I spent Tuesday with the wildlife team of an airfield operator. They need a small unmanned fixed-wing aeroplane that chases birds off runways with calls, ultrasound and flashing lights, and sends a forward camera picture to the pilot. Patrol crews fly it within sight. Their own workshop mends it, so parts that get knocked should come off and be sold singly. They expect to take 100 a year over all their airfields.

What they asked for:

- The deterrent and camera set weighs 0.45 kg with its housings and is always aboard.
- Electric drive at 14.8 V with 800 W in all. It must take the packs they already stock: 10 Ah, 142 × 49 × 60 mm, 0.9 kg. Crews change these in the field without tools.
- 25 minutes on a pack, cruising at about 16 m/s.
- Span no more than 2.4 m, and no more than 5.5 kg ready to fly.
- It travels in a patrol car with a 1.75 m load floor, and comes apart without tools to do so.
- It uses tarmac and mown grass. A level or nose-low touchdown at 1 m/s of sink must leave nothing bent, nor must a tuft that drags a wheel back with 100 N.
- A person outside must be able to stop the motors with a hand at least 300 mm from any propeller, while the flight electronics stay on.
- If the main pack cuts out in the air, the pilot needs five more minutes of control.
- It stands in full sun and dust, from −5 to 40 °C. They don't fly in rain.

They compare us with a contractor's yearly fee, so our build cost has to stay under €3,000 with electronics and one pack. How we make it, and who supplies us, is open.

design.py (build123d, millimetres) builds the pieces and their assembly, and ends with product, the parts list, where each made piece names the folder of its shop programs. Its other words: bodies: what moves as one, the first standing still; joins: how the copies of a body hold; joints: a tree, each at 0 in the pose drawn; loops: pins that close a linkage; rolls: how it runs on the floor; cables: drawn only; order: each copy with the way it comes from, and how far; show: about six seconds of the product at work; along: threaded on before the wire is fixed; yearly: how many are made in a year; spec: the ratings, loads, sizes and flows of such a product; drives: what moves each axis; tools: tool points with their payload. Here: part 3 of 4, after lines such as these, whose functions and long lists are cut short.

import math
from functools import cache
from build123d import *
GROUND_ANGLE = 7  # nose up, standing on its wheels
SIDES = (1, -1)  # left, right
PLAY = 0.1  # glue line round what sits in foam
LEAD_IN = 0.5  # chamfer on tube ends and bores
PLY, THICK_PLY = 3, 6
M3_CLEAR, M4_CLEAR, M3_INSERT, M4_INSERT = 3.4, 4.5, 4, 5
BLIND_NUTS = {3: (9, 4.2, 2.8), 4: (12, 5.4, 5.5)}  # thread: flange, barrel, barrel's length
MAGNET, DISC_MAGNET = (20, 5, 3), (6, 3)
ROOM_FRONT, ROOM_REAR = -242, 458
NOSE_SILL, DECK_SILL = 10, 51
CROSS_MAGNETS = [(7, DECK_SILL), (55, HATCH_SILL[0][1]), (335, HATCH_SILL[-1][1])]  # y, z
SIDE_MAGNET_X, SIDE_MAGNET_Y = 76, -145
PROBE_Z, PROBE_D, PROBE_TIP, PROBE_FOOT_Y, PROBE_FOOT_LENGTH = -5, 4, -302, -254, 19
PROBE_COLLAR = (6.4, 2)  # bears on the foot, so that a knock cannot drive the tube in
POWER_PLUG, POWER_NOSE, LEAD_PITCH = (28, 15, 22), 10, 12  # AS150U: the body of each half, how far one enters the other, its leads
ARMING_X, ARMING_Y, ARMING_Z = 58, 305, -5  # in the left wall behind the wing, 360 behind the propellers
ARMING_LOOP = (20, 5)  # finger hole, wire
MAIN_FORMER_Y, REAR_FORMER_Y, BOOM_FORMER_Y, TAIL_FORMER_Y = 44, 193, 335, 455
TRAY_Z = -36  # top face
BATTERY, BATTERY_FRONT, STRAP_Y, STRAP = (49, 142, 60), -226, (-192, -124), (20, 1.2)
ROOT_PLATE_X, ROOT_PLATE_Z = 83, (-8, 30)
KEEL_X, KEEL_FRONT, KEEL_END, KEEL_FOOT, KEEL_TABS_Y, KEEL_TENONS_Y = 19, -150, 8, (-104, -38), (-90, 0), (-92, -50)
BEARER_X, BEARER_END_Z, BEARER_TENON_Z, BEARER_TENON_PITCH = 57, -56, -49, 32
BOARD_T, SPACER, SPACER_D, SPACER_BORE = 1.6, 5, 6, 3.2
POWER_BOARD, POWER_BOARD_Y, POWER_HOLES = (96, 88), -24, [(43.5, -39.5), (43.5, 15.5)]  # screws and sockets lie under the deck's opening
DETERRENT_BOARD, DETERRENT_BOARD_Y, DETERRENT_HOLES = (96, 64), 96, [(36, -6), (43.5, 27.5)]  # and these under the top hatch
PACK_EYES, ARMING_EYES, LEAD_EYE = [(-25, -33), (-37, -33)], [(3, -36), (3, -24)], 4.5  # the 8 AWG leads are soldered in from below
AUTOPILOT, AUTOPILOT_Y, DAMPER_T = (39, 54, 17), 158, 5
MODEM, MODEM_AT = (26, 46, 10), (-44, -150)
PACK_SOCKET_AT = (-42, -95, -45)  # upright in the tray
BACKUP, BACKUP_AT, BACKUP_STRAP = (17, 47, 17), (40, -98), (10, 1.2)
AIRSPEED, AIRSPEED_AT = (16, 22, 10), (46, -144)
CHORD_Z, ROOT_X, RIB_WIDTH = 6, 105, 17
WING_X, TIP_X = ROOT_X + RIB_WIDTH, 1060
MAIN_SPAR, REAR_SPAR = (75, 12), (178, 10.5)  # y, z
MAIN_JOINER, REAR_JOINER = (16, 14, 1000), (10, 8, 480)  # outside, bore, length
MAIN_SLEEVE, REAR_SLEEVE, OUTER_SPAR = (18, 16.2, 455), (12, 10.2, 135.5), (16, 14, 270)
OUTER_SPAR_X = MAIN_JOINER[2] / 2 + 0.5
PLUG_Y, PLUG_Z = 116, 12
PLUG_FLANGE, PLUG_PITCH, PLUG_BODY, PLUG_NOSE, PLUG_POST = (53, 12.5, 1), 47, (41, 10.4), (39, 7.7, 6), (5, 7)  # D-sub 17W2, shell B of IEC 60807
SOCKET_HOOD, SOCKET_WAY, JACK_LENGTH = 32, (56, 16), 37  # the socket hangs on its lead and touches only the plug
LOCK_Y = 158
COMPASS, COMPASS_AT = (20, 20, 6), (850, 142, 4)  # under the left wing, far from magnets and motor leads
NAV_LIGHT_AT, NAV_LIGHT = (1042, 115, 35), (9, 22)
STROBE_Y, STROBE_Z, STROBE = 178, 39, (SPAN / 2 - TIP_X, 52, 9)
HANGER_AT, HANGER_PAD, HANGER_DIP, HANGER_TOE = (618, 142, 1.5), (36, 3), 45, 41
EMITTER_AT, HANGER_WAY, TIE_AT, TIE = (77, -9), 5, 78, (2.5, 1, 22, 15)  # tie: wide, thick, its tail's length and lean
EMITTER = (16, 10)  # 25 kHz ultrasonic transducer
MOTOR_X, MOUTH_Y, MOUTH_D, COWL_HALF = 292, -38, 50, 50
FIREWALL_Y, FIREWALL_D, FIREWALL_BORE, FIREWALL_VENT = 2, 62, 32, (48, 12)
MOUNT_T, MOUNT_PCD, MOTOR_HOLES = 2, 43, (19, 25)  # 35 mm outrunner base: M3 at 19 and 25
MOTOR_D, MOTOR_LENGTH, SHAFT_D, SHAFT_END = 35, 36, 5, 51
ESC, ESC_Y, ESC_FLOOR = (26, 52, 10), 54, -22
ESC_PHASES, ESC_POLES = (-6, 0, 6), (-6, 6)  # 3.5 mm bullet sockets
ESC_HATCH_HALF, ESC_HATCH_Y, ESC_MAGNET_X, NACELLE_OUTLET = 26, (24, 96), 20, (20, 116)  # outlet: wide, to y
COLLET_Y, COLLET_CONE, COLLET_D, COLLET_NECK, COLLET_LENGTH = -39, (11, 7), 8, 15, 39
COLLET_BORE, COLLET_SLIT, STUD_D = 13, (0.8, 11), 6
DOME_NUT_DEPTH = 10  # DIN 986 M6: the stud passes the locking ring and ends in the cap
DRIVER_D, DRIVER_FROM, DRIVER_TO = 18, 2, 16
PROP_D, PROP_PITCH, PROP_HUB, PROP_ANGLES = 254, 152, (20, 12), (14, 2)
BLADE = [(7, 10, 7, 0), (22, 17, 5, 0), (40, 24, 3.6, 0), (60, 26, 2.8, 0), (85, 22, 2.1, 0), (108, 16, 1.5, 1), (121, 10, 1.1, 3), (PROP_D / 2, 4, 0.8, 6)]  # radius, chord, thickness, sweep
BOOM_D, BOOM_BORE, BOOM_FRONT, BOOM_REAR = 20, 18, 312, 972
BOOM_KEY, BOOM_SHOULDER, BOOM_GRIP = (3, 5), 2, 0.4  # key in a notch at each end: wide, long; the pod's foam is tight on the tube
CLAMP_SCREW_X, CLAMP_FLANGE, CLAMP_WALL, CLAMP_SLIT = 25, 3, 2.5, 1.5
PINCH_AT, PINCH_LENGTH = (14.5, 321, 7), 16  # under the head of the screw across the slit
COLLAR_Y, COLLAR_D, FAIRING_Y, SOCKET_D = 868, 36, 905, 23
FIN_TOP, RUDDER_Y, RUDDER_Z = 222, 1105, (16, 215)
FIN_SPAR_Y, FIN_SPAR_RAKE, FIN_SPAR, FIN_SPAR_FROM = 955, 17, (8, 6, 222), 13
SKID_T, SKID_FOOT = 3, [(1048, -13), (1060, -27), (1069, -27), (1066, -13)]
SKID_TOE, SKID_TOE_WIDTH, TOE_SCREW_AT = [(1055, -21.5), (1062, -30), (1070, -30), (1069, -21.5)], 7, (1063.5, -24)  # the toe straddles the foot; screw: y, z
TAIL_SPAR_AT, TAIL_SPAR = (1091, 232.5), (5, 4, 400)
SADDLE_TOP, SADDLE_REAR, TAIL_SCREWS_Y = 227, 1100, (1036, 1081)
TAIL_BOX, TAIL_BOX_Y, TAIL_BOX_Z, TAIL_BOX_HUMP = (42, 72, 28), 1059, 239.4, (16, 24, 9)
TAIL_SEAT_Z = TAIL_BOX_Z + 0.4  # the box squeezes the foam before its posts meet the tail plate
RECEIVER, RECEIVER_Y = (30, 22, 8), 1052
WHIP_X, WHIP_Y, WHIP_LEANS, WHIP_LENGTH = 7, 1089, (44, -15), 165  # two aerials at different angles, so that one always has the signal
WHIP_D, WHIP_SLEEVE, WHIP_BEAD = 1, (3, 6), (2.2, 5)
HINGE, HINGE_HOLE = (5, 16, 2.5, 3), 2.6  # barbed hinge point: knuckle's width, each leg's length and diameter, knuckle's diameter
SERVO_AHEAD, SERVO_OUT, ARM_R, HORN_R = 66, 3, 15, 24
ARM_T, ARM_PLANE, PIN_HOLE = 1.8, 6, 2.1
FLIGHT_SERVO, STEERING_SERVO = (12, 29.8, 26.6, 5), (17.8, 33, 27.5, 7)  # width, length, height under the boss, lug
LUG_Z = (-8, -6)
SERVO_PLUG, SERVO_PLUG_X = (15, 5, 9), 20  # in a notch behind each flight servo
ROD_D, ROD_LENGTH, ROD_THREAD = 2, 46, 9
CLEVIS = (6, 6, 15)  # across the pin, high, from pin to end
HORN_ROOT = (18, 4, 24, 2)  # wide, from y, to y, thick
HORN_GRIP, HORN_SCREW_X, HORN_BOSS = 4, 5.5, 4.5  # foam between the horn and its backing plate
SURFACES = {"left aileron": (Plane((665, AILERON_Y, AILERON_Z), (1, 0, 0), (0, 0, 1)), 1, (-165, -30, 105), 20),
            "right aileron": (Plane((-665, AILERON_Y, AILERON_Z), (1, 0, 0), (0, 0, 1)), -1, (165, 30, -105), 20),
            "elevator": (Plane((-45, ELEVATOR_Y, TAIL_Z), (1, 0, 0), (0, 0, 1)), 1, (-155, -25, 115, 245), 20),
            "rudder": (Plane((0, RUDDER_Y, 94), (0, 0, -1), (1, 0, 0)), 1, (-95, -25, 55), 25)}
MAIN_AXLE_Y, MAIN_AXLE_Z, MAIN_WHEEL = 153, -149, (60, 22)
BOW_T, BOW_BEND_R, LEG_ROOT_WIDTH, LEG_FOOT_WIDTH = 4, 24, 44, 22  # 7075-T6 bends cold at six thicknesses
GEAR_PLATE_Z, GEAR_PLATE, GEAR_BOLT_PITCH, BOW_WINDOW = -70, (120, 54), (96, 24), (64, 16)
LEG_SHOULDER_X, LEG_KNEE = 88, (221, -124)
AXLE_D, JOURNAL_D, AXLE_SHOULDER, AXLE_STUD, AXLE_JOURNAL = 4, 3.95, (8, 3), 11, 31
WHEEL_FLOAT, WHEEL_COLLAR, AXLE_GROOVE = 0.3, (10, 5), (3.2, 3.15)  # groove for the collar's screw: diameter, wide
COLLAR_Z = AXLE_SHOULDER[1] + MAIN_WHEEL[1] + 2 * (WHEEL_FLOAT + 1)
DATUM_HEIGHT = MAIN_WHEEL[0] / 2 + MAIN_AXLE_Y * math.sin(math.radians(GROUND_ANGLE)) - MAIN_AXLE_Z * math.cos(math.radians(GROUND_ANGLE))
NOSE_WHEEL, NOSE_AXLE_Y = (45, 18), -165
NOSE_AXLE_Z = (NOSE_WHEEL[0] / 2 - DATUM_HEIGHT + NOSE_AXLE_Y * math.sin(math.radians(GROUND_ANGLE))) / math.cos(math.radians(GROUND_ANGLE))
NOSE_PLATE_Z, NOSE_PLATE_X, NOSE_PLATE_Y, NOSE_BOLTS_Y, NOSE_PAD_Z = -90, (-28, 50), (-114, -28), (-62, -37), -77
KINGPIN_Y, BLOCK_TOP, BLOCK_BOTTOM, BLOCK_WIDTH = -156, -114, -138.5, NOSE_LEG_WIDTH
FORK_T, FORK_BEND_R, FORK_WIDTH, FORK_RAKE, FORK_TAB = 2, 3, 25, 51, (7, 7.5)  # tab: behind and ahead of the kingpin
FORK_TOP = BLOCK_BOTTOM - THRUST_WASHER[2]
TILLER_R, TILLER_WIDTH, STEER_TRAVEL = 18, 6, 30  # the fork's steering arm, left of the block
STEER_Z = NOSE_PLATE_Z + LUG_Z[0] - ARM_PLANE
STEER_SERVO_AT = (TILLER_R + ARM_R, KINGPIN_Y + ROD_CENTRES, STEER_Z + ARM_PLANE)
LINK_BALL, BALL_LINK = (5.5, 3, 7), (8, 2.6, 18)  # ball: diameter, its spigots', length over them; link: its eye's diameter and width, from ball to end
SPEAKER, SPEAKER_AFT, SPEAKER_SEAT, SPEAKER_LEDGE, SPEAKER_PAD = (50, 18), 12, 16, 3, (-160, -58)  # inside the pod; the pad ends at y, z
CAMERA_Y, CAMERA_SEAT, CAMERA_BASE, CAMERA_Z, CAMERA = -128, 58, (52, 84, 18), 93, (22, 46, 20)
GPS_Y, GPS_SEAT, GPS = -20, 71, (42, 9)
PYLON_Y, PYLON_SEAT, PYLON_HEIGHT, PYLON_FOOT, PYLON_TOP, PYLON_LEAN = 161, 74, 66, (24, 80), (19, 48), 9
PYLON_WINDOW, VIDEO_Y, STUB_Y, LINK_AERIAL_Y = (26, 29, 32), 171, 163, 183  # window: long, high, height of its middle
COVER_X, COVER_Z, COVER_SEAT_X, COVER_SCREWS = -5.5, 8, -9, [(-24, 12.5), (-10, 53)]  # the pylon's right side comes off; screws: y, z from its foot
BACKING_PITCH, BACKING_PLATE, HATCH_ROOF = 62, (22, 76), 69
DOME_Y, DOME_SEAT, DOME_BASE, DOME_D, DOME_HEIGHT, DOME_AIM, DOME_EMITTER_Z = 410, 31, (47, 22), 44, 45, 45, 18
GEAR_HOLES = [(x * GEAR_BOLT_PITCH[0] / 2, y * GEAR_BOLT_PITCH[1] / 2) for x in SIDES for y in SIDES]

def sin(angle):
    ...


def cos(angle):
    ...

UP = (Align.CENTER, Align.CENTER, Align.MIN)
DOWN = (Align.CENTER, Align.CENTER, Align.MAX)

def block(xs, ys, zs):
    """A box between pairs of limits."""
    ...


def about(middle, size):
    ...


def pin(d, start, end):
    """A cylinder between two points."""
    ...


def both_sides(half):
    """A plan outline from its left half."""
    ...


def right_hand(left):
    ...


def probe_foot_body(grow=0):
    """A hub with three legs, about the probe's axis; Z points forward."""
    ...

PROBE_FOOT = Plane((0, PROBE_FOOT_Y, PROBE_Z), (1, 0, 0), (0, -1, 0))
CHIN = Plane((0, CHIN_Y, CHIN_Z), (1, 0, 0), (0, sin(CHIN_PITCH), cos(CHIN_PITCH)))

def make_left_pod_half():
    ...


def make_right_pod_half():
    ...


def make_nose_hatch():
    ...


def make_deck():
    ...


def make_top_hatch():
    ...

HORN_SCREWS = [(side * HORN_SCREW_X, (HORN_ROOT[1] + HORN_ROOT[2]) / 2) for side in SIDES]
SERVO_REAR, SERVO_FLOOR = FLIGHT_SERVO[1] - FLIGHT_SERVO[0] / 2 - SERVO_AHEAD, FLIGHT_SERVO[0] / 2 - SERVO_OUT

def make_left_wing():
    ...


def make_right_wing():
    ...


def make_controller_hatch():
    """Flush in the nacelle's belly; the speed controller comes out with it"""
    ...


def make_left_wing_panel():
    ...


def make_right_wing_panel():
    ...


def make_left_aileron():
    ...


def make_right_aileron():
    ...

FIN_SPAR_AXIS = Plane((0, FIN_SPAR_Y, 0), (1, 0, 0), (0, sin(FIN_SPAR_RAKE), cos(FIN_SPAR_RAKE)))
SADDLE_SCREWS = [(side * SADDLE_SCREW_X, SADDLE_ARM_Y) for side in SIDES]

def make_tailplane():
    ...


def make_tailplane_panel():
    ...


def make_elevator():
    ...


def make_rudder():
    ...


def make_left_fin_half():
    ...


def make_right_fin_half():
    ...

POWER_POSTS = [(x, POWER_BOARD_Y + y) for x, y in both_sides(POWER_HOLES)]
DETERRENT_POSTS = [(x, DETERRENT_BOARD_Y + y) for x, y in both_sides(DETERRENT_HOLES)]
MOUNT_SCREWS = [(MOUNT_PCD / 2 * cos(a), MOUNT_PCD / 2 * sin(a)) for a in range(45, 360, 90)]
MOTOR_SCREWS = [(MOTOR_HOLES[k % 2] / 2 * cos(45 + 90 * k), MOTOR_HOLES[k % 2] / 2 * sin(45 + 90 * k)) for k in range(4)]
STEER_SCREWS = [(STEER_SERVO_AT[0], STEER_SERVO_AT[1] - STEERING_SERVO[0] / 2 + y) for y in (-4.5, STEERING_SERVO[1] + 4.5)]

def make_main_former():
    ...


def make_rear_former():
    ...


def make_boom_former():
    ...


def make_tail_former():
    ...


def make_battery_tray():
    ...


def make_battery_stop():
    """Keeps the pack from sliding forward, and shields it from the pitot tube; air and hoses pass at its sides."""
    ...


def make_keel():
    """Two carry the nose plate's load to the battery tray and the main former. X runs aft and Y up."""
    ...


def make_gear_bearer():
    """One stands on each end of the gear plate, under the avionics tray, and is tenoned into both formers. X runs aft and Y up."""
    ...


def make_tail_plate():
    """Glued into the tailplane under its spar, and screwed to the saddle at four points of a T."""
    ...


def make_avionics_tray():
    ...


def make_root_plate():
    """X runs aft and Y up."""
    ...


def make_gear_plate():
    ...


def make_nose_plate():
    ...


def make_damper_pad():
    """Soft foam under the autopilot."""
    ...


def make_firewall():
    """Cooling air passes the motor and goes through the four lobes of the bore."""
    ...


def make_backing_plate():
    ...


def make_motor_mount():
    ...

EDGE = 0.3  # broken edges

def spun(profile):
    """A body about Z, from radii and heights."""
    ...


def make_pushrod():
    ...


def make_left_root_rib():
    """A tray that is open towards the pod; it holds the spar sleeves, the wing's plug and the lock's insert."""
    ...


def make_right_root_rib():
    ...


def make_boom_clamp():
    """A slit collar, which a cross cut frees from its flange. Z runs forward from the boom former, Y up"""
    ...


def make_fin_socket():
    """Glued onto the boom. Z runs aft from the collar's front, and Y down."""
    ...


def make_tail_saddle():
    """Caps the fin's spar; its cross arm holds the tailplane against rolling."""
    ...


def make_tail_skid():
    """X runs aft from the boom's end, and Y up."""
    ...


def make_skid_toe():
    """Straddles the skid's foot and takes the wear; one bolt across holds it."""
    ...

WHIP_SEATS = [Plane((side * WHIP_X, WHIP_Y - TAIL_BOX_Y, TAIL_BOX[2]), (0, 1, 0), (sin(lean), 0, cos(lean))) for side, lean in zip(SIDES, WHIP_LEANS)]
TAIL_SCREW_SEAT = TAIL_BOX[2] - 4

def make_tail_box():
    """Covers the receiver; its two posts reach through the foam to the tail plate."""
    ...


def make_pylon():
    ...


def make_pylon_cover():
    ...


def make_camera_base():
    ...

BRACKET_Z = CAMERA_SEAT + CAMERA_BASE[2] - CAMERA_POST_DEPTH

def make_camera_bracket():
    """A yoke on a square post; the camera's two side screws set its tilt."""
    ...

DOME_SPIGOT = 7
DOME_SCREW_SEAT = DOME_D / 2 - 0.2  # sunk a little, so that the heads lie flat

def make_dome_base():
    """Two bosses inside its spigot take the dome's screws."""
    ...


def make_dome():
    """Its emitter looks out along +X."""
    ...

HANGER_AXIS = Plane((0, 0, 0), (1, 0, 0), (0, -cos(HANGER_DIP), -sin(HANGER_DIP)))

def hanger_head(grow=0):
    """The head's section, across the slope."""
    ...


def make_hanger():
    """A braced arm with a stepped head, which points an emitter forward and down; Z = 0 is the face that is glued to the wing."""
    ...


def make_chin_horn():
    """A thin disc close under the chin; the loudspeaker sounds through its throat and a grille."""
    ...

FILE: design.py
def make_probe_foot():
    with BuildPart() as foot:
        add(probe_foot_body())
        add(spun([(0, 0), (25, 0), (25, 5.5), (15, 10), (6, 12.5), (PROBE_COLLAR[0] / 2, PROBE_FOOT_LENGTH), (0, PROBE_FOOT_LENGTH)]), mode=Mode.INTERSECT)
        Hole(PROBE_D / 2 + PLAY)
    return foot.part


def circuit_board(size, holes, eyes=()):
    with BuildPart() as board:
        with BuildSketch():
            RectangleRounded(*size, 3)
            with Locations(both_sides(holes)):
                Circle(3.2 / 2, mode=Mode.SUBTRACT)
            for eye in eyes:
                with Locations(eye):
                    Circle(LEAD_EYE / 2, mode=Mode.SUBTRACT)
        extrude(amount=BOARD_T)
    return board.part


def make_power_board():
    return circuit_board(POWER_BOARD, POWER_HOLES, PACK_EYES + ARMING_EYES)


def make_deterrent_board():
    return circuit_board(DETERRENT_BOARD, DETERRENT_HOLES)


# ---------------------------------------------------------------- bought pieces

def hexagon(across, heights):
    with BuildPart() as bar:
        with BuildSketch(Plane.XY.offset(heights[0])):
            RegularPolygon(across / 2, 6, major_radius=False)
        extrude(amount=heights[1] - heights[0])
    return bar.part


def make_cap_screw(d, length):
    head, key = {2: (3.8, 1.5), 3: (5.5, 2.5)}[d]
    with BuildPart() as screw:
        add(spun([(0, -length), (0.38 * d, -length), (d / 2, 0.12 * d - length), (d / 2, 0), (head / 2, 0), (head / 2, 0.9 * d), (head / 2 - 0.08 * d, d), (0, d)]))
        add(hexagon(key, (0.45 * d, d)), mode=Mode.SUBTRACT)
    return screw.part


def make_button_screw(d, length):
    r, high, key = 0.95 * d, 0.55 * d, {3: 2, 4: 2.5}[d]
    with BuildPart() as screw:
        add(spun([(0, -length), (0.38 * d, -length), (d / 2, 0.12 * d - length), (d / 2, 0), (r, 0), (r, 0.15 * high), (0.8 * r, 0.6 * high), (0.45 * r, high), (0, high)]))
        add(hexagon(key, (0.35 * high, high)), mode=Mode.SUBTRACT)
    return screw.part


def make_tapping_screw(d, length):
    r, high = 0.95 * d, 0.83 * d
    with BuildPart() as screw:
        add(spun([(0, -length), (0.1 * d, -length), (d / 2, 0.8 * d - length), (d / 2, 0), (r, 0), (r, 0.55 * high), (0.66 * r, high), (0, high)]))
        with Locations((0, 0, high)):
            for angle in (0, 90):
                Box(r, 0.2 * d, high, rotation=(0, 0, angle), mode=Mode.SUBTRACT)
    return screw.part


def make_pan_screw(d, length):
    high = 0.8 * d
    with BuildPart() as screw:
        add(spun([(0, -length), (0.38 * d, -length), (d / 2, 0.12 * d - length), (d / 2, 0), (d, 0), (d, 0.45 * high), (0.6 * d, high), (0, high)]))
        with Locations((0, 0, high)):
            for angle in (0, 90):
                Box(d, 0.2 * d, high, rotation=(0, 0, angle), mode=Mode.SUBTRACT)
    return screw.part


def make_set_screw(length):
    with BuildPart() as screw:
        add(spun([(0, -length), (1.15, -length), (1.5, 0.36 - length), (1.5, 0), (0, 0)]))
        add(hexagon(1.5, (-1.5, 0)), mode=Mode.SUBTRACT)
    return screw.part


def make_lock_nut(d):
    across, thread, high = {2: (4, 1.6, 2.2), 4: (7, 3.2, 5)}[d]
    with BuildPart() as nut:
        add(hexagon(across, (0, thread)))
        Cylinder(across / 2 - 0.3, high, align=UP)
        Hole(d / 2)
    return nut.part


def make_plain_nut(d, across, high):
    with BuildPart() as nut:
        add(hexagon(across, (0, high)))
        Hole(d / 2)
    return nut.part


def make_dome_nut():
    with BuildPart() as nut:
        add(hexagon(10, (0, 4.8)))
        Cylinder(4.75, 12, align=UP)
        fillet(nut.edges().group_by(Axis.Z)[-1], 4.5)
        Cylinder(STUD_D / 2, DOME_NUT_DEPTH, align=UP, mode=Mode.SUBTRACT)
    return nut.part


def make_disc_magnet():
    with BuildPart() as magnet:
        Cylinder(DISC_MAGNET[0] / 2, DISC_MAGNET[1], align=UP)
        chamfer(magnet.edges().filter_by(GeomType.CIRCLE), 0.15)
    return magnet.part


def make_tube(outside, bore, length):
    with BuildPart() as tube:
        Cylinder(outside / 2, length, align=UP)
        Hole(bore / 2)
    return tube.part


def make_insert(d, length):
    with BuildPart() as insert:
        Cylinder((d + 1) / 2, length, align=DOWN)
        Hole(d / 2)
    return insert.part


def make_blind_nut(d):
    flange, barrel, long = BLIND_NUTS[d]
    return spun([(d / 2, -long), (barrel / 2, -long), (barrel / 2, 0), (flange / 2, 0), (flange / 2, 1), (d / 2, 1)])


def make_wheel_collar():
    with BuildPart() as collar:
        Cylinder(WHEEL_COLLAR[0] / 2, WHEEL_COLLAR[1], align=UP)
        chamfer(collar.edges().filter_by(GeomType.CIRCLE), EDGE)
        Hole(AXLE_D / 2)
        add(pin(3, (0, 0, WHEEL_COLLAR[1] / 2), (WHEEL_COLLAR[0], 0, WHEEL_COLLAR[1] / 2)), mode=Mode.SUBTRACT)
    return collar.part


def collet_profile():
    (mouth, cone), stud = COLLET_CONE, STUD_D / 2
    return [(mouth / 2, 0), (COLLET_D / 2, cone), (COLLET_D / 2, COLLET_NECK), (stud, COLLET_NECK), (stud, COLLET_LENGTH - 0.8), (stud - 0.8, COLLET_LENGTH), (0, COLLET_LENGTH)]


def make_prop_collet():
    """Split, so that the drive washer's cone closes it on the motor's shaft."""
    with BuildPart() as collet:
        add(spun([*collet_profile(), (0, COLLET_BORE), (SHAFT_D / 2, COLLET_BORE), (SHAFT_D / 2, 0)]))
        Box(20, *COLLET_SLIT, align=UP, mode=Mode.SUBTRACT)
    return collet.part


def driver_profile():
    (mouth, cone), r, bore = COLLET_CONE, DRIVER_D / 2, COLLET_D / 2 + PLAY
    cone_at = lambda z: mouth / 2 + (COLLET_D - mouth) / 2 * z / cone
    meets = cone * (mouth / 2 - bore) / ((mouth - COLLET_D) / 2)
    return [(cone_at(DRIVER_FROM), DRIVER_FROM), (r - 2, DRIVER_FROM), (r, DRIVER_TO - 4), (r, DRIVER_TO - EDGE), (r - EDGE, DRIVER_TO), (bore, DRIVER_TO), (bore, meets)]


def make_drive_washer():
    return spun(driver_profile())


def make_board_spacer():
    with BuildPart() as spacer:
        Cylinder(SPACER_D / 2, SPACER, align=UP)
        Hole(SPACER_BORE / 2)
    return spacer.part


def make_thumb_screw():
    with BuildPart() as screw:
        Cylinder(8, 6, align=UP)
        with PolarLocations(8.6, 12):
            Hole(1.2)
        Cylinder(2, 30, align=DOWN)
    return screw.part


def make_jack_screw():
    with BuildPart() as screw:
        Cylinder(3, 12, align=UP)
        with PolarLocations(3.2, 8):
            Hole(0.6)
        Cylinder(1.5, JACK_LENGTH, align=DOWN)
    return screw.part


def make_spar(outside, bore, length, sleeve=False):
    """A carbon tube with a lead-in at both ends: in the bore of a sleeve, otherwise outside."""
    with BuildPart() as spar:
        add(make_tube(outside, bore, length))
        chamfer(spar.edges().filter_by(GeomType.CIRCLE).group_by(SortBy.RADIUS)[0 if sleeve else -1], LEAD_IN)
    return spar.part


def make_boom():
    """Z runs aft; the notch in each end takes a key."""
    long = BOOM_REAR - BOOM_FRONT
    with BuildPart() as boom:
        add(make_spar(BOOM_D, BOOM_BORE, long))
        add([block((-BOOM_D, 0), about(0, BOOM_KEY[0] + 2 * PLAY), about(z, 2 * BOOM_KEY[1] + 1)) for z in (0, long)], mode=Mode.SUBTRACT)
    return boom.part


def make_slab(wide, long, high, corner=2, edge=0.8):
    """A cased unit that stands on Z = 0."""
    with BuildPart() as unit:
        with BuildSketch():
            RectangleRounded(wide, long, corner)
        extrude(amount=high)
        if edge:
            chamfer(unit.edges().group_by(Axis.Z)[-1], edge)
    return unit.part


def make_autopilot():
    wide, long, high = AUTOPILOT
    with BuildPart() as pilot:
        add(make_slab(wide, long, high, 4, 1.5))
        with Locations((0, 0, high)):
            with GridLocations(17, 9, 2, 4):
                Box(12, 4.5, 4, align=DOWN, mode=Mode.SUBTRACT)  # JST GH sockets
        with Locations((0, long / 2, high / 2)):
            Box(wide - 8, 8, 8, mode=Mode.SUBTRACT)  # servo rail
    return pilot.part


def make_speed_controller():
    """Bullet sockets in its ends take the three phases and the supply."""
    with BuildPart() as controller:
        add(make_slab(*ESC))
        add([pin(3.5, (x, end * ESC[1] / 2, ESC[2] / 2), (x, end * (ESC[1] / 2 - 1), ESC[2] / 2)) for end, xs in ((-1, ESC_PHASES), (1, ESC_POLES)) for x in xs], mode=Mode.SUBTRACT)
    return controller.part


def make_strap(section, pack):
    (wide, thick), (across, _, high) = section, pack
    with BuildPart() as strap:
        with BuildSketch(Plane.XZ):
            with Locations((0, (high - PLY) / 2)):
                RectangleRounded(across + 2 * thick, high + PLY + 2 * thick, thick + 0.1)
                Rectangle(across, high + PLY, mode=Mode.SUBTRACT)
        extrude(amount=wide / 2, both=True)
    return strap.part


def make_motor_stator():
    """Z runs forward from the base: twelve wound teeth round the bearing tube."""
    with BuildPart() as stator:
        add(spun([(0, 0), (MOTOR_D / 2 - 2, 0), (MOTOR_D / 2, 3), (MOTOR_D / 2, 6), (6.5, 6), (6.5, 30), (0, 30)]))
        with BuildSketch(Plane.XY.offset(9)):
            Circle(14)
            with PolarLocations(12, 12):
                Rectangle(7, 1.6, mode=Mode.SUBTRACT)
        extrude(amount=18)
        Hole(SHAFT_D / 2 + 0.02)
        with Locations(MOTOR_SCREWS):
            Hole(1.5, 5.5)
    return stator.part

def make_motor_rotor():
    """The bell with its magnets, and the shaft."""
    r, shaft = MOTOR_D / 2, SHAFT_D / 2
    with BuildPart() as rotor:
        add(spun([(0, 0.5), (shaft, 0.5), (shaft, 30.05), (6, 30.05), (6, 32), (14.4, 30), (14.4, 6.6), (r, 6.6), (r, 32), (r - 4, MOTOR_LENGTH), (shaft, MOTOR_LENGTH),
                  (shaft, SHAFT_END - 0.4), (shaft - 0.4, SHAFT_END), (0, SHAFT_END)]))
        with Locations((0, 0, MOTOR_LENGTH)):
            with PolarLocations(10.3, 6):
                Hole(3, 7)
    return rotor.part


@cache
def make_left_propeller():
    """Z runs forward from the hub's back, and one blade lies along Y."""
    hub, thick = PROP_HUB
    with BuildPart() as blade:
        for radius, chord, thickness, sweep in BLADE:
            twist = min(math.degrees(math.atan(PROP_PITCH / (2 * math.pi * radius))), 36)
            with BuildSketch(Plane((sweep, radius, thick / 2), (cos(twist), 0, -sin(twist)), (0, 1, 0))):
                with BuildLine():
                    for camber in (1.6, -0.4):
                        Bezier((-chord / 2, 0), (-chord / 6, -camber * thickness), (chord / 2, 0))
                make_face()
        loft()
    with BuildPart() as propeller:
        Cylinder(hub / 2, thick, align=UP)
        with PolarLocations(0, 3):
            add(blade.part)
        Hole(STUD_D / 2 + 0.02)
    return propeller.part


def make_right_propeller():
    return right_hand(make_left_propeller())


def make_servo_case(width, length, height, lug):
    """Z is the output's axis, from the case's top; the case runs along +Y."""
    with BuildPart() as case:
        with Locations((0, (length - width) / 2)):
            Box(width, length, height, align=DOWN)
            fillet(case.edges().filter_by(Axis.Z), 1)
            with Locations((0, 0, LUG_Z[1])):
                Box(width, length + 2 * lug, LUG_Z[1] - LUG_Z[0], align=DOWN)
                with GridLocations(0, length + 2 * lug - 5, 1, 2):
                    Hole(1.2)
        Cylinder(5.5, 3, align=UP)
        with Locations((0, 0, 3)):
            Hole(2.95, 6)
    return case.part


def make_servo_arm():
    """The output shaft with its arm, which points along +X."""
    with BuildPart() as arm:
        with BuildSketch(Plane.XY.offset(ARM_PLANE - ARM_T / 2)):
            Polygon((0, -3.8), (ARM_R, -2.4), (ARM_R, 2.4), (0, 3.8), align=None)
            Circle(4)
            with Locations((ARM_R, 0)):
                Circle(2.5)
                Circle(PIN_HOLE / 2, mode=Mode.SUBTRACT)
        extrude(amount=ARM_T)
        add(spun([(0, -2.95), (2.9, -2.95), (2.9, 3.05), (3.8, 3.05), (3.8, ARM_PLANE), (2, ARM_PLANE), (2, ARM_PLANE + 2.2), (0, ARM_PLANE + 2.2)]))
    return arm.part


def make_clevis():
    """The pin's screw lies along X, with its head on -X and its lock nut on +X; the rod goes in at +Z."""
    wide, high, long = CLEVIS
    with BuildPart() as clevis:
        with BuildSketch(Plane.YZ):
            with Locations((0, 3.5)):
                SlotCenterToCenter(7, high, 90)
        extrude(amount=wide / 2, both=True)
        add(pin(4.5, (0, 0, 8), (0, 0, long)))
        add(block(about(0, ARM_T + 0.2), (-5, 5), (-5, 7.5)), mode=Mode.SUBTRACT)
        add([pin(PIN_HOLE, (wide, 0, 0), (-wide, 0, 0)), pin(ROD_D, (0, 0, 8.5), (0, 0, long))], mode=Mode.SUBTRACT)
    return clevis.part


def make_link_ball():
    """Its screw lies along Z."""
    ball, spigot, long = LINK_BALL
    with BuildPart() as bush:
        Sphere(ball / 2)
        Cylinder(spigot / 2, long)
        Cylinder(PIN_HOLE / 2, long, mode=Mode.SUBTRACT)
    return bush.part


def make_ball_link():
    """The eye's axis is X; the rod goes in at +Z."""
    eye, wide, long = BALL_LINK
    with BuildPart() as link:
        with BuildSketch(Plane.YZ):
            Circle(eye / 2)
            Rectangle(3.5, eye, align=(Align.CENTER, Align.MIN))
        extrude(amount=wide / 2, both=True)
        add(pin(4.5, (0, 0, eye - 1), (0, 0, long)))
        Sphere(LINK_BALL[0] / 2 + 0.05, mode=Mode.SUBTRACT)
        add(pin(ROD_D, (0, 0, long - ROD_THREAD + 1), (0, 0, long)), mode=Mode.SUBTRACT)
    return link.part


def make_control_horn():
    """In the hinge frame: the root lies in the surface, and the hole on a line square to it."""
    (wide, front, rear, thick), seat = HORN_ROOT, -HORN_GRIP / 2
    with BuildPart() as horn:
        with BuildSketch(Plane.YZ):
            Polygon((front, seat - 1), (front, -8), (-2.5, 1 - HORN_R), (2.4, -HORN_R - 0.8), (7, 9 - HORN_R), (rear, seat - 1), align=None)
            with Locations((0, -HORN_R)):
                Circle(2.7)
                Circle(PIN_HOLE / 2, mode=Mode.SUBTRACT)
        extrude(amount=ARM_T / 2, both=True)
        add(block(about(0, wide), (front, rear), (seat - thick, seat)))
        with Locations(HORN_SCREWS):
            Hole(1.1)
    return horn.part


def make_horn_plate():
    """Lies on the surface's other side; its tapped bosses reach through the foam to the horn."""
    (wide, front, rear, thick), seat = HORN_ROOT, HORN_GRIP / 2
    with BuildPart() as plate:
        add(block(about(0, wide), (front, rear), (seat, seat + thick)))
        with Locations(HORN_SCREWS):
            Cylinder(HORN_BOSS / 2, HORN_GRIP)
            Hole(1)
    return plate.part


def hinge_leaf(way, knuckles):
    """A barbed leg on a yoke."""
    _, leg, d, knuckle = HINGE
    barbs = [point for s in range(knuckle + 2, leg - 3, 3) for point in ((d / 2, s), (d / 2 - 0.4, s + 1), (d / 2, s + 1))]
    with BuildPart() as half:
        add(Plane((0, 0, 0), z_dir=(0, way, 0)) * spun([(0, knuckle - 1), (d / 2, knuckle - 1), *barbs, (d / 2, leg - 2), (0.4, leg), (0, leg)]))
        add(block((knuckles[0][0], knuckles[-1][1]), (way * (knuckle / 2 + 0.3), way * knuckle), (-0.8, 0.8)))
        for xs in knuckles:
            add([pin(knuckle, (xs[0], 0, 0), (xs[1], 0, 0)), block(xs, (way, way * knuckle), (-0.8, 0.8))])
    return half.part


def make_hinge_fixed():
    end = HINGE[0] / 2
    with BuildPart() as half:
        add(hinge_leaf(-1, ((-end, -1.1), (1.1, end))))
        add(pin(1, (-end, 0, 0), (end, 0, 0)))
    return half.part


def make_hinge_moving():
    with BuildPart() as half:
        add(hinge_leaf(1, ((-1, 1),)))
        add(pin(1.1, (-4, 0, 0), (4, 0, 0)), mode=Mode.SUBTRACT)
    return half.part


def make_wheel_hub(d, width):
    rim, end = 0.25 * d, width / 2 + 1
    side = [(AXLE_D / 2 + 0.04, end), (4, end), (4.5, end - 6), (rim - 2.5, end - 6), (rim - 1.5, end - 3), (rim, end - 3)]
    return spun([*side, *[(r, -z) for r, z in side[::-1]]])


def make_tyre(d, width):
    with BuildPart() as tyre:
        with BuildSketch(Plane.XZ) as section:
            with Locations((0.375 * d, 0)):
                Rectangle(0.25 * d, width)
            fillet(section.vertices().group_by(Axis.X)[-1], 0.15 * d)
            fillet(section.vertices().group_by(Axis.X)[0], 2.5)
        revolve(axis=Axis.Z)
    return tyre.part


JACKS = [(side * PLUG_PITCH / 2, 0) for side in SIDES]


def make_wing_socket():
    """A slim hood on the pod's lead, which two jack screws draw onto the plug. Z runs outboard from the plug's flange."""
    wide, high, long = PLUG_NOSE
    with BuildPart() as socket:
        with BuildSketch():
            RectangleRounded(*PLUG_FLANGE[:2], 1)
            with Locations(JACKS):
                Circle(M3_CLEAR / 2, mode=Mode.SUBTRACT)
        extrude(amount=-SOCKET_HOOD)
        with BuildSketch():
            Trapezoid(wide + 0.4, high + 0.3, 80)
        extrude(amount=-long - 0.2, mode=Mode.SUBTRACT)
    return socket.part


def make_wing_plug():
    """Z runs outboard from the flange's face; a tapped post is riveted behind each end of the flange."""
    with BuildPart() as plug:
        with BuildSketch():
            Trapezoid(*PLUG_NOSE[:2], 80)
        extrude(amount=-PLUG_NOSE[2])
        chamfer(plug.edges().group_by(Axis.Z)[0], LEAD_IN)
        with BuildSketch():
            RectangleRounded(*PLUG_FLANGE[:2], 1)
        extrude(amount=PLUG_FLANGE[2])
        Box(*PLUG_BODY, RIB_WIDTH, align=UP)
        with Locations(JACKS):
            Cylinder(PLUG_POST[0] / 2, PLUG_POST[1], align=UP)
            Hole(1.5)
    return plug.part


def make_power_socket():
    wide, high, long = POWER_PLUG
    with BuildPart() as socket:
        Box(wide, high, long, align=UP)
        with Locations((0, 0, long)):
            Box(wide - 2.5, high - 2.5, POWER_NOSE + 0.5, align=DOWN, mode=Mode.SUBTRACT)
    return socket.part


def make_power_plug():
    wide, high, long = POWER_PLUG
    with BuildPart() as plug:
        Box(wide - 2.46, high - 2.46, POWER_NOSE, align=DOWN)
        chamfer(plug.edges().group_by(Axis.Z)[0], LEAD_IN)
        add(make_slab(wide, high, long))
    return plug.part


def make_arming_plug():
    """The wire that joins its poles is a loop for a finger."""
    hole, wire = ARMING_LOOP
    with BuildPart() as plug:
        add(make_power_plug())
        with Locations((0, 0, POWER_PLUG[2] + hole / 2 - 1)):
            Torus((hole + wire) / 2, wire / 2, rotation=(90, 0, 0))
    return plug.part


def make_speaker():
    r, high = SPEAKER[0] / 2, SPEAKER[1]
    return spun([(0, 5), (7, 7), (r - 3, 1), (r - 3, 0), (r, 0), (r, 2.5), (r - 2, 2.5), (15, 10), (15, high), (0, high)])


def make_emitter():
    """Its face is at the top."""
    r, high = EMITTER[0] / 2, EMITTER[1]
    return spun([(0, 0), (r, 0), (r, high - 0.8), (r - 0.8, high), (r - 1.8, high), (r - 1.8, high - 1), (0, high - 1)])


def make_cable_tie():
    """Round the hanger's head, with its lock and tail underneath."""
    wide, thick, tail, lean = TIE
    with BuildPart() as tie:
        extrude(hanger_head(thick) - hanger_head(), amount=wide)
        under = tie.part.bounding_box().min.Y
        add(block((-2, 2), (under - 3.5, under + thick / 2), (-0.7, wide + 0.7)))
        with Locations(Plane((0, under - 2, wide / 2), (1, 0, 0), (0, -cos(lean), sin(lean)))):
            Box(wide, thick, tail, align=UP)
    return tie.part


def make_camera():
    """About its tilt axis, looking along -Y."""
    wide, long, high = CAMERA
    with BuildPart() as camera:
        Box(wide, long, high)
        fillet(camera.edges().filter_by(Axis.Y), 2.5)
        with Locations(Plane.XZ.offset(long / 2)):
            add(spun([(0, 0), (9, 0), (9, 5), (7, 5), (7, 14), (9.5, 16), (9.5, 26), (8, 26), (6, 23), (0, 24)]))
        with Locations((0, -12, high / 2), (0, 15, high / 2)):
            Box(14, 10, 4)
        add([pin(2, (side * (wide / 2 - 5), 0, 0), (side * wide, 0, 0)) for side in SIDES], mode=Mode.SUBTRACT)
    return camera.part


SMA_D, SMA_JACK, SMA_ENGAGED, SMA_NUT = 6.35, 9, 4, (8, 2)  # 1/4-36 UNS; the aerial bottoms on the jack, clear of the nut


def make_video_transmitter():
    """Z = 0 is the pylon's roof, from inside."""
    long, high, middle = PYLON_WINDOW
    centre = middle - PYLON_HEIGHT + 2
    with BuildPart() as transmitter:
        add(block((-7.5, 4), about(VIDEO_Y - STUB_Y, long + 1), about(centre, high + 2)))
        add([pin(9, (0, 0, centre + high / 2), (0, 0, 0)), pin(SMA_D, (0, 0, 0), (0, 0, SMA_JACK))])
    return transmitter.part


def make_stub_aerial():
    with BuildPart() as aerial:
        add(spun([(SMA_D / 2, 0), (4.3, 0), (4.3, 7), (3.6, 9), (3.6, 34), (2.6, 35), (0, 35), (0, SMA_ENGAGED), (SMA_D / 2, SMA_ENGAGED)]))
    return aerial.part


def make_link_aerial():
    with BuildPart() as aerial:
        add([pin(6.5, (0, 0, -6), (0, 0, 0)), pin(8.5, (0, 0, 0), (0, 0, 8))])
        with Locations(Plane((0, 0, 5), (1, 0, 0), (0, 1, 0))):
            add(spun([(0, 0), (2.5, 0), (2.5, 12), (4, 16), (4, 48), (2.8, 51), (0, 51)]))
    return aerial.part


def make_whip():
    wire, (sleeve, seated), (bead, long) = WHIP_D / 2, WHIP_SLEEVE, WHIP_BEAD
    return spun([(0, -seated), (sleeve / 2, -seated), (sleeve / 2, 4), (wire, 7), (wire, WHIP_LENGTH - long), (bead / 2, WHIP_LENGTH - long), (bead / 2, WHIP_LENGTH), (0, WHIP_LENGTH)])


def make_nav_light():
    with BuildPart() as light:
        Box(NAV_LIGHT[0], NAV_LIGHT[0], NAV_LIGHT[1])
        fillet(light.edges(), 3.5)
    return light.part


def make_strobe():
    with BuildPart() as strobe:
        Box(*STROBE)
        fillet(strobe.edges(), 2)
    return strobe.part


def make_pitot():
    """Z runs forward from the hose nipples."""
    r, (collar, thick) = PROBE_D / 2, PROBE_COLLAR
    long, seat = ROOM_FRONT + 1 - PROBE_TIP, ROOM_FRONT + 1 - PROBE_FOOT_Y + PROBE_FOOT_LENGTH
    return spun([(0.8, 0), (r, 0), (r, seat), (collar / 2, seat), (r, seat + thick), (r, long - 3), (1.1, long), (0.8, long)])


# ---------------------------------------------------------------- places

AIRCRAFT = Pos(0, 0, DATUM_HEIGHT) * Rot(-GROUND_ANGLE, 0, 0)
LEFT, AFT, TOP = Vector(1, 0, 0), Vector(0, 1, 0), Vector(0, 0, 1)


def at(point):
    """A point of the aircraft, as it stands on the floor."""
    return list((AIRCRAFT * Pos(*point)).position)


def way(direction):
    return list(Vector(direction).normalized().rotate(Axis.X, -GROUND_ANGLE))


def place(point, z=TOP, x=None):
    """Sets a piece's origin on a point of the aircraft, with its Z and X along two directions."""
    return AIRCRAFT * Plane(point, x or (AFT if abs(Vector(z).X) > 0.9 else LEFT), z).location


FLIP = Rot(180, 0, 0)
BOARD_Z = TRAY_Z + SPACER
BOARD_POSTS = POWER_POSTS + DETERRENT_POSTS
PACK_SOCKET, ARMING_SOCKET = place(PACK_SOCKET_AT, x=AFT), place((ARMING_X, ARMING_Y, ARMING_Z), LEFT)
WING_PLUGS = [place((side * ROOT_X, PLUG_Y, PLUG_Z), side * LEFT, side * AFT) for side in SIDES]
GEAR_BOLTS, LEG_BOLTS = [(x, MAIN_AXLE_Y + y, GEAR_PLATE_Z) for x, y in GEAR_HOLES], [(0, y, NOSE_PLATE_Z) for y in NOSE_BOLTS_Y]
MOTORS = [place((side * MOTOR_X, 0, CHORD_Z), -AFT) for side in SIDES]
PROP_Z = DRIVER_TO - COLLET_Y
HANGERS = [place((side * HANGER_AT[0], *HANGER_AT[1:])) * Rot(0, 0, -side * HANGER_TOE) for side in SIDES]
AXLE_X = LEG_KNEE[0] + BOW_T / 2
AXLES = [place((side * AXLE_X, MAIN_AXLE_Y, MAIN_AXLE_Z), side * LEFT) for side in SIDES]
HUB_Z = (AXLE_SHOULDER[1] + COLLAR_Z) / 2
NOSE_AXLE = place((0, NOSE_AXLE_Y, NOSE_AXLE_Z), LEFT)
DOME = place((0, DOME_Y, DOME_SEAT + DOME_BASE[1])) * Rot(0, 0, 90 + DOME_AIM)
DOME_LOOKS = Vector(-sin(DOME_AIM), cos(DOME_AIM), 0)
PYLON_ROOF = PYLON_SEAT + PYLON_HEIGHT
BACKINGS = [(CAMERA_Y, DECK_SILL - PLY), (PYLON_Y, HATCH_ROOF - PLY)]
HINGES = [AIRCRAFT * frame.location * Pos(x, 0, 0) for frame, _, stations, _ in SURFACES.values() for x in stations]
HORNS = [AIRCRAFT * frame.location for frame, *_ in SURFACES.values()]
SERVO_PLUGS = [AIRCRAFT * frame.location * Pos(hand * (SERVO_PLUG_X + SERVO_PLUG[0] / 2), SERVO_REAR + SERVO_PLUG[1] / 2, SERVO_FLOOR) * FLIP
               for frame, hand, _, _ in SURFACES.values()]


def surface_linkage(frame, hand):
    """Servo's top, its shaft's direction, its case's direction, the arm's direction, and the holes in arm and horn."""
    point = lambda *local: frame.from_local_coords(local)
    return (point(hand * ARM_PLANE, -SERVO_AHEAD, -SERVO_OUT), -hand * frame.x_dir, frame.y_dir, -frame.z_dir,
            point(0, -SERVO_AHEAD, -SERVO_OUT - ARM_R), point(0, 0, -HORN_R))


LINKAGES = {name: surface_linkage(frame, hand) for name, (frame, hand, _, _) in SURFACES.items()}
BALL_OFF = (ARM_T + LINK_BALL[2]) / 2  # the steering rod slopes beside the leg, from a ball under the servo's arm to one on the fork's
BALLS = [Vector(TILLER_R, STEER_SERVO_AT[1], STEER_Z - BALL_OFF), Vector(TILLER_R, KINGPIN_Y, FORK_TOP + LINK_BALL[2] / 2)]
LINKAGES["steering"] = (Vector(STEER_SERVO_AT), -TOP, AFT, -LEFT, *BALLS)
SERVOS = [place(top, shaft, along.cross(shaft)) for top, shaft, along, *_ in LINKAGES.values()]
ARMS = [place(top, shaft, arm) for top, shaft, _, arm, *_ in LINKAGES.values()]
ROD_ENDS = [[place(a, b - a, -shaft + (b - a) * shaft.dot(b - a) / (b - a).dot(b - a)) for a, b in ((start, end), (end, start))] for _, shaft, _, _, start, end in LINKAGES.values()]
RODS = [ends[0] * Pos(0, 0, ((end - start).length - ROD_LENGTH) / 2) for ends, (*_, start, end) in zip(ROD_ENDS, LINKAGES.values())]
CLEVISES, BALL_LINKS = [end for ends in ROD_ENDS[:4] for end in ends], ROD_ENDS[4]
# each ball's screw goes in from below: the face under its head, and its grip
BALL_SCREWS = [(BALLS[0] - TOP * (LINK_BALL[2] / 2), LINK_BALL[2] + ARM_T), (BALLS[1] - TOP * (LINK_BALL[2] / 2 + FORK_T), LINK_BALL[2] + FORK_T)]

if __name__ == "__main__":
    blind_nut_m3, blind_nut_m4, lock_nut, insert_m3, set_screw = make_blind_nut(3), make_blind_nut(4), make_lock_nut(4), make_insert(3, 4), make_set_screw(4)
    screw_m3x8, screw_m4x10, power_socket, magnet, emitter = make_cap_screw(3, 8), make_button_screw(4, 10), make_power_socket(), make_slab(*MAGNET, 0.3, 0), make_emitter()

    def copies(piece, places):
        return [where * piece for where in places]

    assembly = Compound(children=[
        AIRCRAFT * make_left_pod_half(),  # Left pod half-1
        AIRCRAFT * make_right_pod_half(),  # Right pod half-1
        AIRCRAFT * make_nose_hatch(),  # Nose hatch-1
        AIRCRAFT * make_deck(),  # Deck-1
        AIRCRAFT * make_top_hatch(),  # Top hatch-1
        *copies(magnet, [place((0, y, z - low * MAGNET[2])) for y, z in CROSS_MAGNETS for low in (1, 0)]),  # Hatch magnet
        *copies(magnet, [place((side * SIDE_MAGNET_X, SIDE_MAGNET_Y, NOSE_SILL - low * MAGNET[2]), x=AFT) for side in SIDES for low in (1, 0)]),  # Hatch magnet
        place((0, MAIN_FORMER_Y + PLY, 0), -AFT) * make_main_former(),  # Main former-1
        place((0, REAR_FORMER_Y + PLY, 0), -AFT) * make_rear_former(),  # Rear former-1
        place((0, BOOM_FORMER_Y + PLY, 0), -AFT) * make_boom_former(),  # Boom former-1
        place((0, TAIL_FORMER_Y + PLY, 0), -AFT) * make_tail_former(),  # Tail former-1
        place((0, 0, TRAY_Z - PLY)) * make_battery_tray(),  # Battery tray-1
        place((0, BATTERY_FRONT, 0), -AFT) * make_battery_stop(),  # Battery stop-1
        place((0, 0, TRAY_Z - PLY)) * make_avionics_tray(),  # Avionics tray-1
        *copies(make_root_plate(), [place((x, 0, 0), LEFT) for x in (ROOT_PLATE_X - PLY, -ROOT_PLATE_X)]),  # Root plate
        place((0, MAIN_AXLE_Y, GEAR_PLATE_Z)) * make_gear_plate(),  # Gear plate-1
        place((0, 0, NOSE_PLATE_Z)) * make_nose_plate(),  # Nose plate-1
        *copies(make_gear_bearer(), [place((side * BEARER_X - PLY / 2, 0, 0), LEFT) for side in SIDES]),  # Gear bearer
        *copies(make_keel(), [place((side * KEEL_X - PLY / 2, 0, 0), LEFT) for side in SIDES]),  # Keel
        *copies(blind_nut_m3, [place((x, y, TRAY_Z - PLY), -TOP) for x, y in BOARD_POSTS]),  # Blind nut M3
        *copies(blind_nut_m3, [motor * Pos(x, y, -FIREWALL_Y - PLY) * FLIP for motor in MOTORS for x, y in MOUNT_SCREWS]),  # Blind nut M3
        *copies(blind_nut_m3, [place((side * CLAMP_SCREW_X, BOOM_FORMER_Y + PLY, 0), AFT) for side in SIDES]),  # Blind nut M3
        *copies(blind_nut_m3, [place((x, y, SADDLE_TOP + PLY)) for x, y in SADDLE_SCREWS]),  # Blind nut M3
        *copies(blind_nut_m4, [place((x, y, z + THICK_PLY)) for x, y, z in GEAR_BOLTS + LEG_BOLTS]),  # Blind nut M4
        # power and avionics
        place((0, BATTERY_FRONT + BATTERY[1] / 2, TRAY_Z)) * make_slab(*BATTERY),  # Battery-1
        *copies(make_strap(STRAP, BATTERY), [place((0, y, TRAY_Z)) for y in STRAP_Y]),  # Battery strap
        place((*BACKUP_AT, TRAY_Z)) * make_slab(*BACKUP),  # Backup battery-1
        place((*BACKUP_AT, TRAY_Z)) * make_strap(BACKUP_STRAP, BACKUP),  # Backup strap-1
        *copies(make_board_spacer(), [place((x, y, TRAY_Z)) for x, y in BOARD_POSTS]),  # Board spacer
        place((0, POWER_BOARD_Y, BOARD_Z)) * make_power_board(),  # Power board-1
        place((0, DETERRENT_BOARD_Y, BOARD_Z)) * make_deterrent_board(),  # Deterrent board-1
        *copies(make_button_screw(3, 12), [place((x, y, BOARD_Z + BOARD_T)) for x, y in BOARD_POSTS]),  # Board screw
        place((0, AUTOPILOT_Y, TRAY_Z)) * make_damper_pad(),  # Damper pad-1
        place((0, AUTOPILOT_Y, TRAY_Z + DAMPER_T)) * make_autopilot(),  # Autopilot-1
        place((*MODEM_AT, TRAY_Z)) * make_slab(*MODEM),  # Data radio-1
        place((*AIRSPEED_AT, TRAY_Z)) * make_slab(*AIRSPEED),  # Airspeed sensor-1
        PACK_SOCKET * power_socket,  # Pack socket-1
        PACK_SOCKET * Pos(0, 0, POWER_PLUG[2]) * make_power_plug(),  # Pack plug-1
        ARMING_SOCKET * power_socket,  # Arming socket-1
        ARMING_SOCKET * Pos(0, 0, POWER_PLUG[2]) * make_arming_plug(),  # Arming plug-1
        # equipment on the pod
        AIRCRAFT * PROBE_FOOT.location * make_probe_foot(),  # Probe foot-1
        place((0, ROOM_FRONT + 1, PROBE_Z), -AFT) * make_pitot(),  # Pitot tube-1
        AIRCRAFT * CHIN.location * make_chin_horn(),  # Chin horn-1
        AIRCRAFT * CHIN.location * Pos(0, SPEAKER_AFT, SPEAKER_SEAT) * make_speaker(),  # Loudspeaker-1
        place((0, CAMERA_Y, CAMERA_SEAT)) * make_camera_base(),  # Camera base-1
        place((0, CAMERA_Y, BRACKET_Z)) * make_camera_bracket(),  # Camera bracket-1
        place((0, CAMERA_Y, CAMERA_Z)) * make_camera(),  # Camera-1
        *copies(make_cap_screw(2, 6), [place((side * (CAMERA[0] / 2 + 2), CAMERA_Y, CAMERA_Z), side * LEFT) for side in SIDES]),  # Camera screw
        place((0, CAMERA_Y, BRACKET_Z - 4), -TOP) * make_tapping_screw(2.9, 9.5),  # Tapping screw-1
        place((0, GPS_Y, GPS_SEAT)) * make_slab(GPS[0], *GPS, 5, 3),  # Satellite receiver-1
        place((0, PYLON_Y, PYLON_SEAT)) * make_pylon(),  # Pylon-1
        place((0, PYLON_Y, PYLON_SEAT)) * make_pylon_cover(),  # Pylon cover-1
        *copies(make_tapping_screw(2.2, 9.5), [place((COVER_SEAT_X, PYLON_Y + y, PYLON_SEAT + z), -LEFT) for y, z in COVER_SCREWS]),  # Cover screw
        place((0, STUB_Y, PYLON_ROOF - 2)) * make_video_transmitter(),  # Video transmitter-1
        place((0, STUB_Y, PYLON_ROOF), x=AFT) * make_plain_nut(SMA_D, *SMA_NUT),  # Aerial nut-1
        place((0, STUB_Y, PYLON_ROOF - 2 + SMA_JACK - SMA_ENGAGED)) * make_stub_aerial(),  # Video aerial-1
        place((0, LINK_AERIAL_Y, PYLON_ROOF)) * make_link_aerial(),  # Data aerial-1
        *copies(make_backing_plate(), [place((0, y, z)) for y, z in BACKINGS]),  # Backing plate
        *copies(make_tapping_screw(2.9, 16), [place((0, y + end * BACKING_PITCH / 2, z), -TOP) for y, z in BACKINGS for end in SIDES]),  # Backing screw
        DOME * Pos(0, 0, -DOME_BASE[1]) * make_dome_base(),  # Dome base-1
        DOME * make_dome(),  # Dome-1
        *copies(make_tapping_screw(2.2, 6.5), [DOME * Pos(0, side * DOME_SCREW_SEAT, DOME_SPIGOT / 2) * Rot(-side * 90, 0, 0) for side in SIDES]),  # Dome screw
        # wings
        AIRCRAFT * make_left_wing(),  # Left wing-1
        AIRCRAFT * make_right_wing(),  # Right wing-1
        AIRCRAFT * make_left_wing_panel(),  # Left wing panel-1
        AIRCRAFT * make_right_wing_panel(),  # Right wing panel-1
        AIRCRAFT * make_left_root_rib(),  # Left root rib-1
        AIRCRAFT * make_right_root_rib(),  # Right root rib-1
        place((-MAIN_JOINER[2] / 2, *MAIN_SPAR), LEFT) * make_spar(*MAIN_JOINER),  # Main joiner-1
        place((-REAR_JOINER[2] / 2, *REAR_SPAR), LEFT) * make_spar(*REAR_JOINER),  # Rear joiner-1
        *copies(make_spar(*MAIN_SLEEVE, sleeve=True), [place((side * ROOT_X, *MAIN_SPAR), side * LEFT) for side in SIDES]),  # Main sleeve
        *copies(make_spar(*REAR_SLEEVE, sleeve=True), [place((side * ROOT_X, *REAR_SPAR), side * LEFT) for side in SIDES]),  # Rear sleeve
        *copies(make_spar(*OUTER_SPAR), [place((side * OUTER_SPAR_X, *MAIN_SPAR), side * LEFT) for side in SIDES]),  # Outer spar
        *copies(make_insert(4, 6), [place((side * ROOT_X, LOCK_Y, PLUG_Z), -side * LEFT) for side in SIDES]),  # Insert M4
        *copies(make_thumb_screw(), [place((side * (ROOT_PLATE_X - PLY), LOCK_Y, PLUG_Z), -side * LEFT) for side in SIDES]),  # Wing screw
        *copies(make_wing_socket(), WING_PLUGS),  # Wing socket
        *copies(make_wing_plug(), WING_PLUGS),  # Wing plug
        *copies(make_jack_screw(), [where * Pos(x, y, -SOCKET_HOOD) * FLIP for where in WING_PLUGS for x, y in JACKS]),  # Jack screw
        place(COMPASS_AT) * make_slab(*COMPASS),  # Compass-1
        place(NAV_LIGHT_AT) * make_nav_light(),  # Red light-1
        place((-NAV_LIGHT_AT[0], *NAV_LIGHT_AT[1:])) * make_nav_light(),  # Green light-1
        *copies(make_strobe(), [place((side * (TIP_X + STROBE[0] / 2), STROBE_Y, STROBE_Z)) for side in SIDES]),  # Strobe
        *copies(make_hanger(), HANGERS),  # Hanger
        *copies(emitter, [hanger * HANGER_AXIS.location * Pos(0, *EMITTER_AT[::-1]) for hanger in HANGERS]),  # Ultrasonic emitter
        DOME * Pos(DOME_D / 2 - 8, 0, DOME_EMITTER_Z) * Rot(0, 90, 0) * emitter,  # Ultrasonic emitter-3
        *copies(make_cable_tie(), [hanger * HANGER_AXIS.location * Pos(0, 0, TIE_AT) for hanger in HANGERS]),  # Cable tie
        # propulsion
        *copies(make_firewall(), [motor * Pos(0, 0, -FIREWALL_Y - PLY) for motor in MOTORS]),  # Firewall
        *copies(make_motor_mount(), [motor * Pos(0, 0, -MOUNT_T) for motor in MOTORS]),  # Motor mount
        *copies(make_motor_stator(), MOTORS),  # Motor stator
        *copies(make_motor_rotor(), MOTORS),  # Motor rotor
        *copies(make_button_screw(3, 6), [motor * Pos(x, y, -MOUNT_T) * FLIP for motor in MOTORS for x, y in MOTOR_SCREWS]),  # Motor screw
        *copies(screw_m3x8, [motor * Pos(x, y, 0) for motor in MOTORS for x, y in MOUNT_SCREWS]),  # Mount screw
        *copies(make_speed_controller(), [place((side * MOTOR_X, ESC_Y, ESC_FLOOR)) for side in SIDES]),  # Speed controller
        *copies(make_controller_hatch(), [place((side * MOTOR_X, 0, 0)) for side in SIDES]),  # Controller hatch
        *copies(make_disc_magnet(), [place((side * MOTOR_X + edge * ESC_MAGNET_X, ESC_Y, ESC_FLOOR - low * DISC_MAGNET[1])) for side in SIDES for low in (0, 1) for edge in SIDES]),  # Disc magnet
        *copies(make_prop_collet(), [motor * Pos(0, 0, -COLLET_Y) for motor in MOTORS]),  # Prop collet
        *copies(make_drive_washer(), [motor * Pos(0, 0, -COLLET_Y) for motor in MOTORS]),  # Drive washer
        MOTORS[0] * Pos(0, 0, PROP_Z) * Rot(0, 0, -PROP_ANGLES[0]) * make_left_propeller(),  # Left propeller-1
        MOTORS[1] * Pos(0, 0, PROP_Z) * Rot(0, 0, -PROP_ANGLES[1]) * make_right_propeller(),  # Right propeller-1
        *copies(make_tube(12, 6.4, 1.6), [motor * Pos(0, 0, PROP_Z + PROP_HUB[1]) for motor in MOTORS]),  # Prop washer
        *copies(make_dome_nut(), [motor * Pos(0, 0, PROP_Z + PROP_HUB[1] + 1.6) for motor in MOTORS]),  # Prop nut
        # boom and tail
        place((0, BOOM_FRONT, 0), AFT) * make_boom(),  # Boom-1

        place((0, BOOM_FORMER_Y, 0), -AFT) * make_boom_clamp(),  # Boom clamp-1
        *copies(screw_m3x8, [place((side * CLAMP_SCREW_X, BOOM_FORMER_Y - CLAMP_FLANGE, 0), -AFT) for side in SIDES]),  # Mount screw
        place((0, COLLAR_Y, 0), AFT) * make_fin_socket(),  # Fin socket-1
        place(PINCH_AT) * make_cap_screw(3, PINCH_LENGTH),  # Boom bolt-1
        *copies(insert_m3, [place(PINCH_AT) * Pos(0, 0, -PINCH_LENGTH) * FLIP, *[place((0, y, SADDLE_TOP)) for y in TAIL_SCREWS_Y]]),  # Insert M3
        AIRCRAFT * make_left_fin_half(),  # Left fin half-1
        AIRCRAFT * make_right_fin_half(),  # Right fin half-1
        AIRCRAFT * FIN_SPAR_AXIS.location * Pos(0, 0, FIN_SPAR_FROM) * make_spar(*FIN_SPAR),  # Fin spar-1
        place((-SKID_T / 2, BOOM_REAR, 0), LEFT) * make_tail_skid(),  # Tail skid-1
        AIRCRAFT * make_skid_toe(),  # Skid toe-1
        place((SKID_TOE_WIDTH / 2, *TOE_SCREW_AT), LEFT) * make_cap_screw(2, 10),  # Toe screw-1
        place((-SKID_TOE_WIDTH / 2, *TOE_SCREW_AT), -LEFT) * make_lock_nut(2),  # Toe nut-1
        AIRCRAFT * make_tail_saddle(),  # Tail saddle-1
        AIRCRAFT * make_tailplane(),  # Tailplane-1
        AIRCRAFT * make_tailplane_panel(),  # Tailplane panel-1
        place((-TAIL_SPAR[2] / 2, *TAIL_SPAR_AT), LEFT) * make_tube(*TAIL_SPAR),  # Tail spar-1
        place((0, 0, SADDLE_TOP)) * make_tail_plate(),  # Tail plate-1
        *copies(make_button_screw(3, 10), [place((x, y, FIN_TOP), -TOP) for x, y in SADDLE_SCREWS]),  # Saddle screw
        place((0, RECEIVER_Y, TAIL_SEAT_Z)) * make_slab(*RECEIVER),  # Receiver-1
        place((0, TAIL_BOX_Y, TAIL_BOX_Z)) * make_tail_box(),  # Tail box-1
        *copies(make_whip(), [place((0, TAIL_BOX_Y, TAIL_BOX_Z)) * seat.location for seat in WHIP_SEATS]),  # Whip aerial
        *copies(make_cap_screw(3, 40), [place((0, y, TAIL_BOX_Z + TAIL_SCREW_SEAT)) for y in TAIL_SCREWS_Y]),  # Tail screw
        # control surfaces and their linkages
        AIRCRAFT * make_left_aileron(),  # Left aileron-1
        AIRCRAFT * make_right_aileron(),  # Right aileron-1
        AIRCRAFT * make_elevator(),  # Elevator-1
        AIRCRAFT * make_rudder(),  # Rudder-1
        *copies(make_hinge_fixed(), HINGES),  # Hinge pin leaf
        *copies(make_hinge_moving(), HINGES),  # Hinge eye leaf
        *copies(make_control_horn(), HORNS),  # Control horn
        *copies(make_horn_plate(), HORNS),  # Horn plate
        *copies(make_pan_screw(2, 8), [horn * Pos(x, y, -HORN_GRIP / 2 - HORN_ROOT[3]) * FLIP for horn in HORNS for x, y in HORN_SCREWS]),  # Horn screw
        *copies(make_servo_case(*FLIGHT_SERVO), SERVOS[:4]),  # Flight servo
        *copies(make_servo_arm(), ARMS[:4]),  # Flight servo arm
        *copies(make_slab(*SERVO_PLUG, 0.5, 0), SERVO_PLUGS),  # Servo plug
        SERVOS[4] * make_servo_case(*STEERING_SERVO),  # Steering servo-1
        ARMS[4] * make_servo_arm(),  # Steering servo arm-1
        *copies(make_tapping_screw(2.2, 6.5), [place((x, y, STEER_SERVO_AT[2] - LUG_Z[1]), -TOP) for x, y in STEER_SCREWS]),  # Servo screw
        *copies(make_pushrod(), RODS),  # Pushrod
        *copies(make_clevis(), CLEVISES),  # Clevis
        *copies(make_ball_link(), BALL_LINKS),  # Ball link
        *copies(make_link_ball(), [place(ball) for ball in BALLS]),  # Link ball
        *copies(make_plain_nut(ROD_D, 4, 1.6), [*[clevis * Pos(0, 0, CLEVIS[2]) for clevis in CLEVISES], *[link * Pos(0, 0, BALL_LINK[2]) for link in BALL_LINKS]]),  # Jam nut
        *copies(make_cap_screw(2, 10), [clevis * Pos(-CLEVIS[0] / 2, 0, 0) * Rot(0, -90, 0) for clevis in CLEVISES]),  # Clevis screw
        *copies(make_lock_nut(2), [clevis * Pos(CLEVIS[0] / 2, 0, 0) * Rot(0, 90, 0) for clevis in CLEVISES]),  # Clevis nut
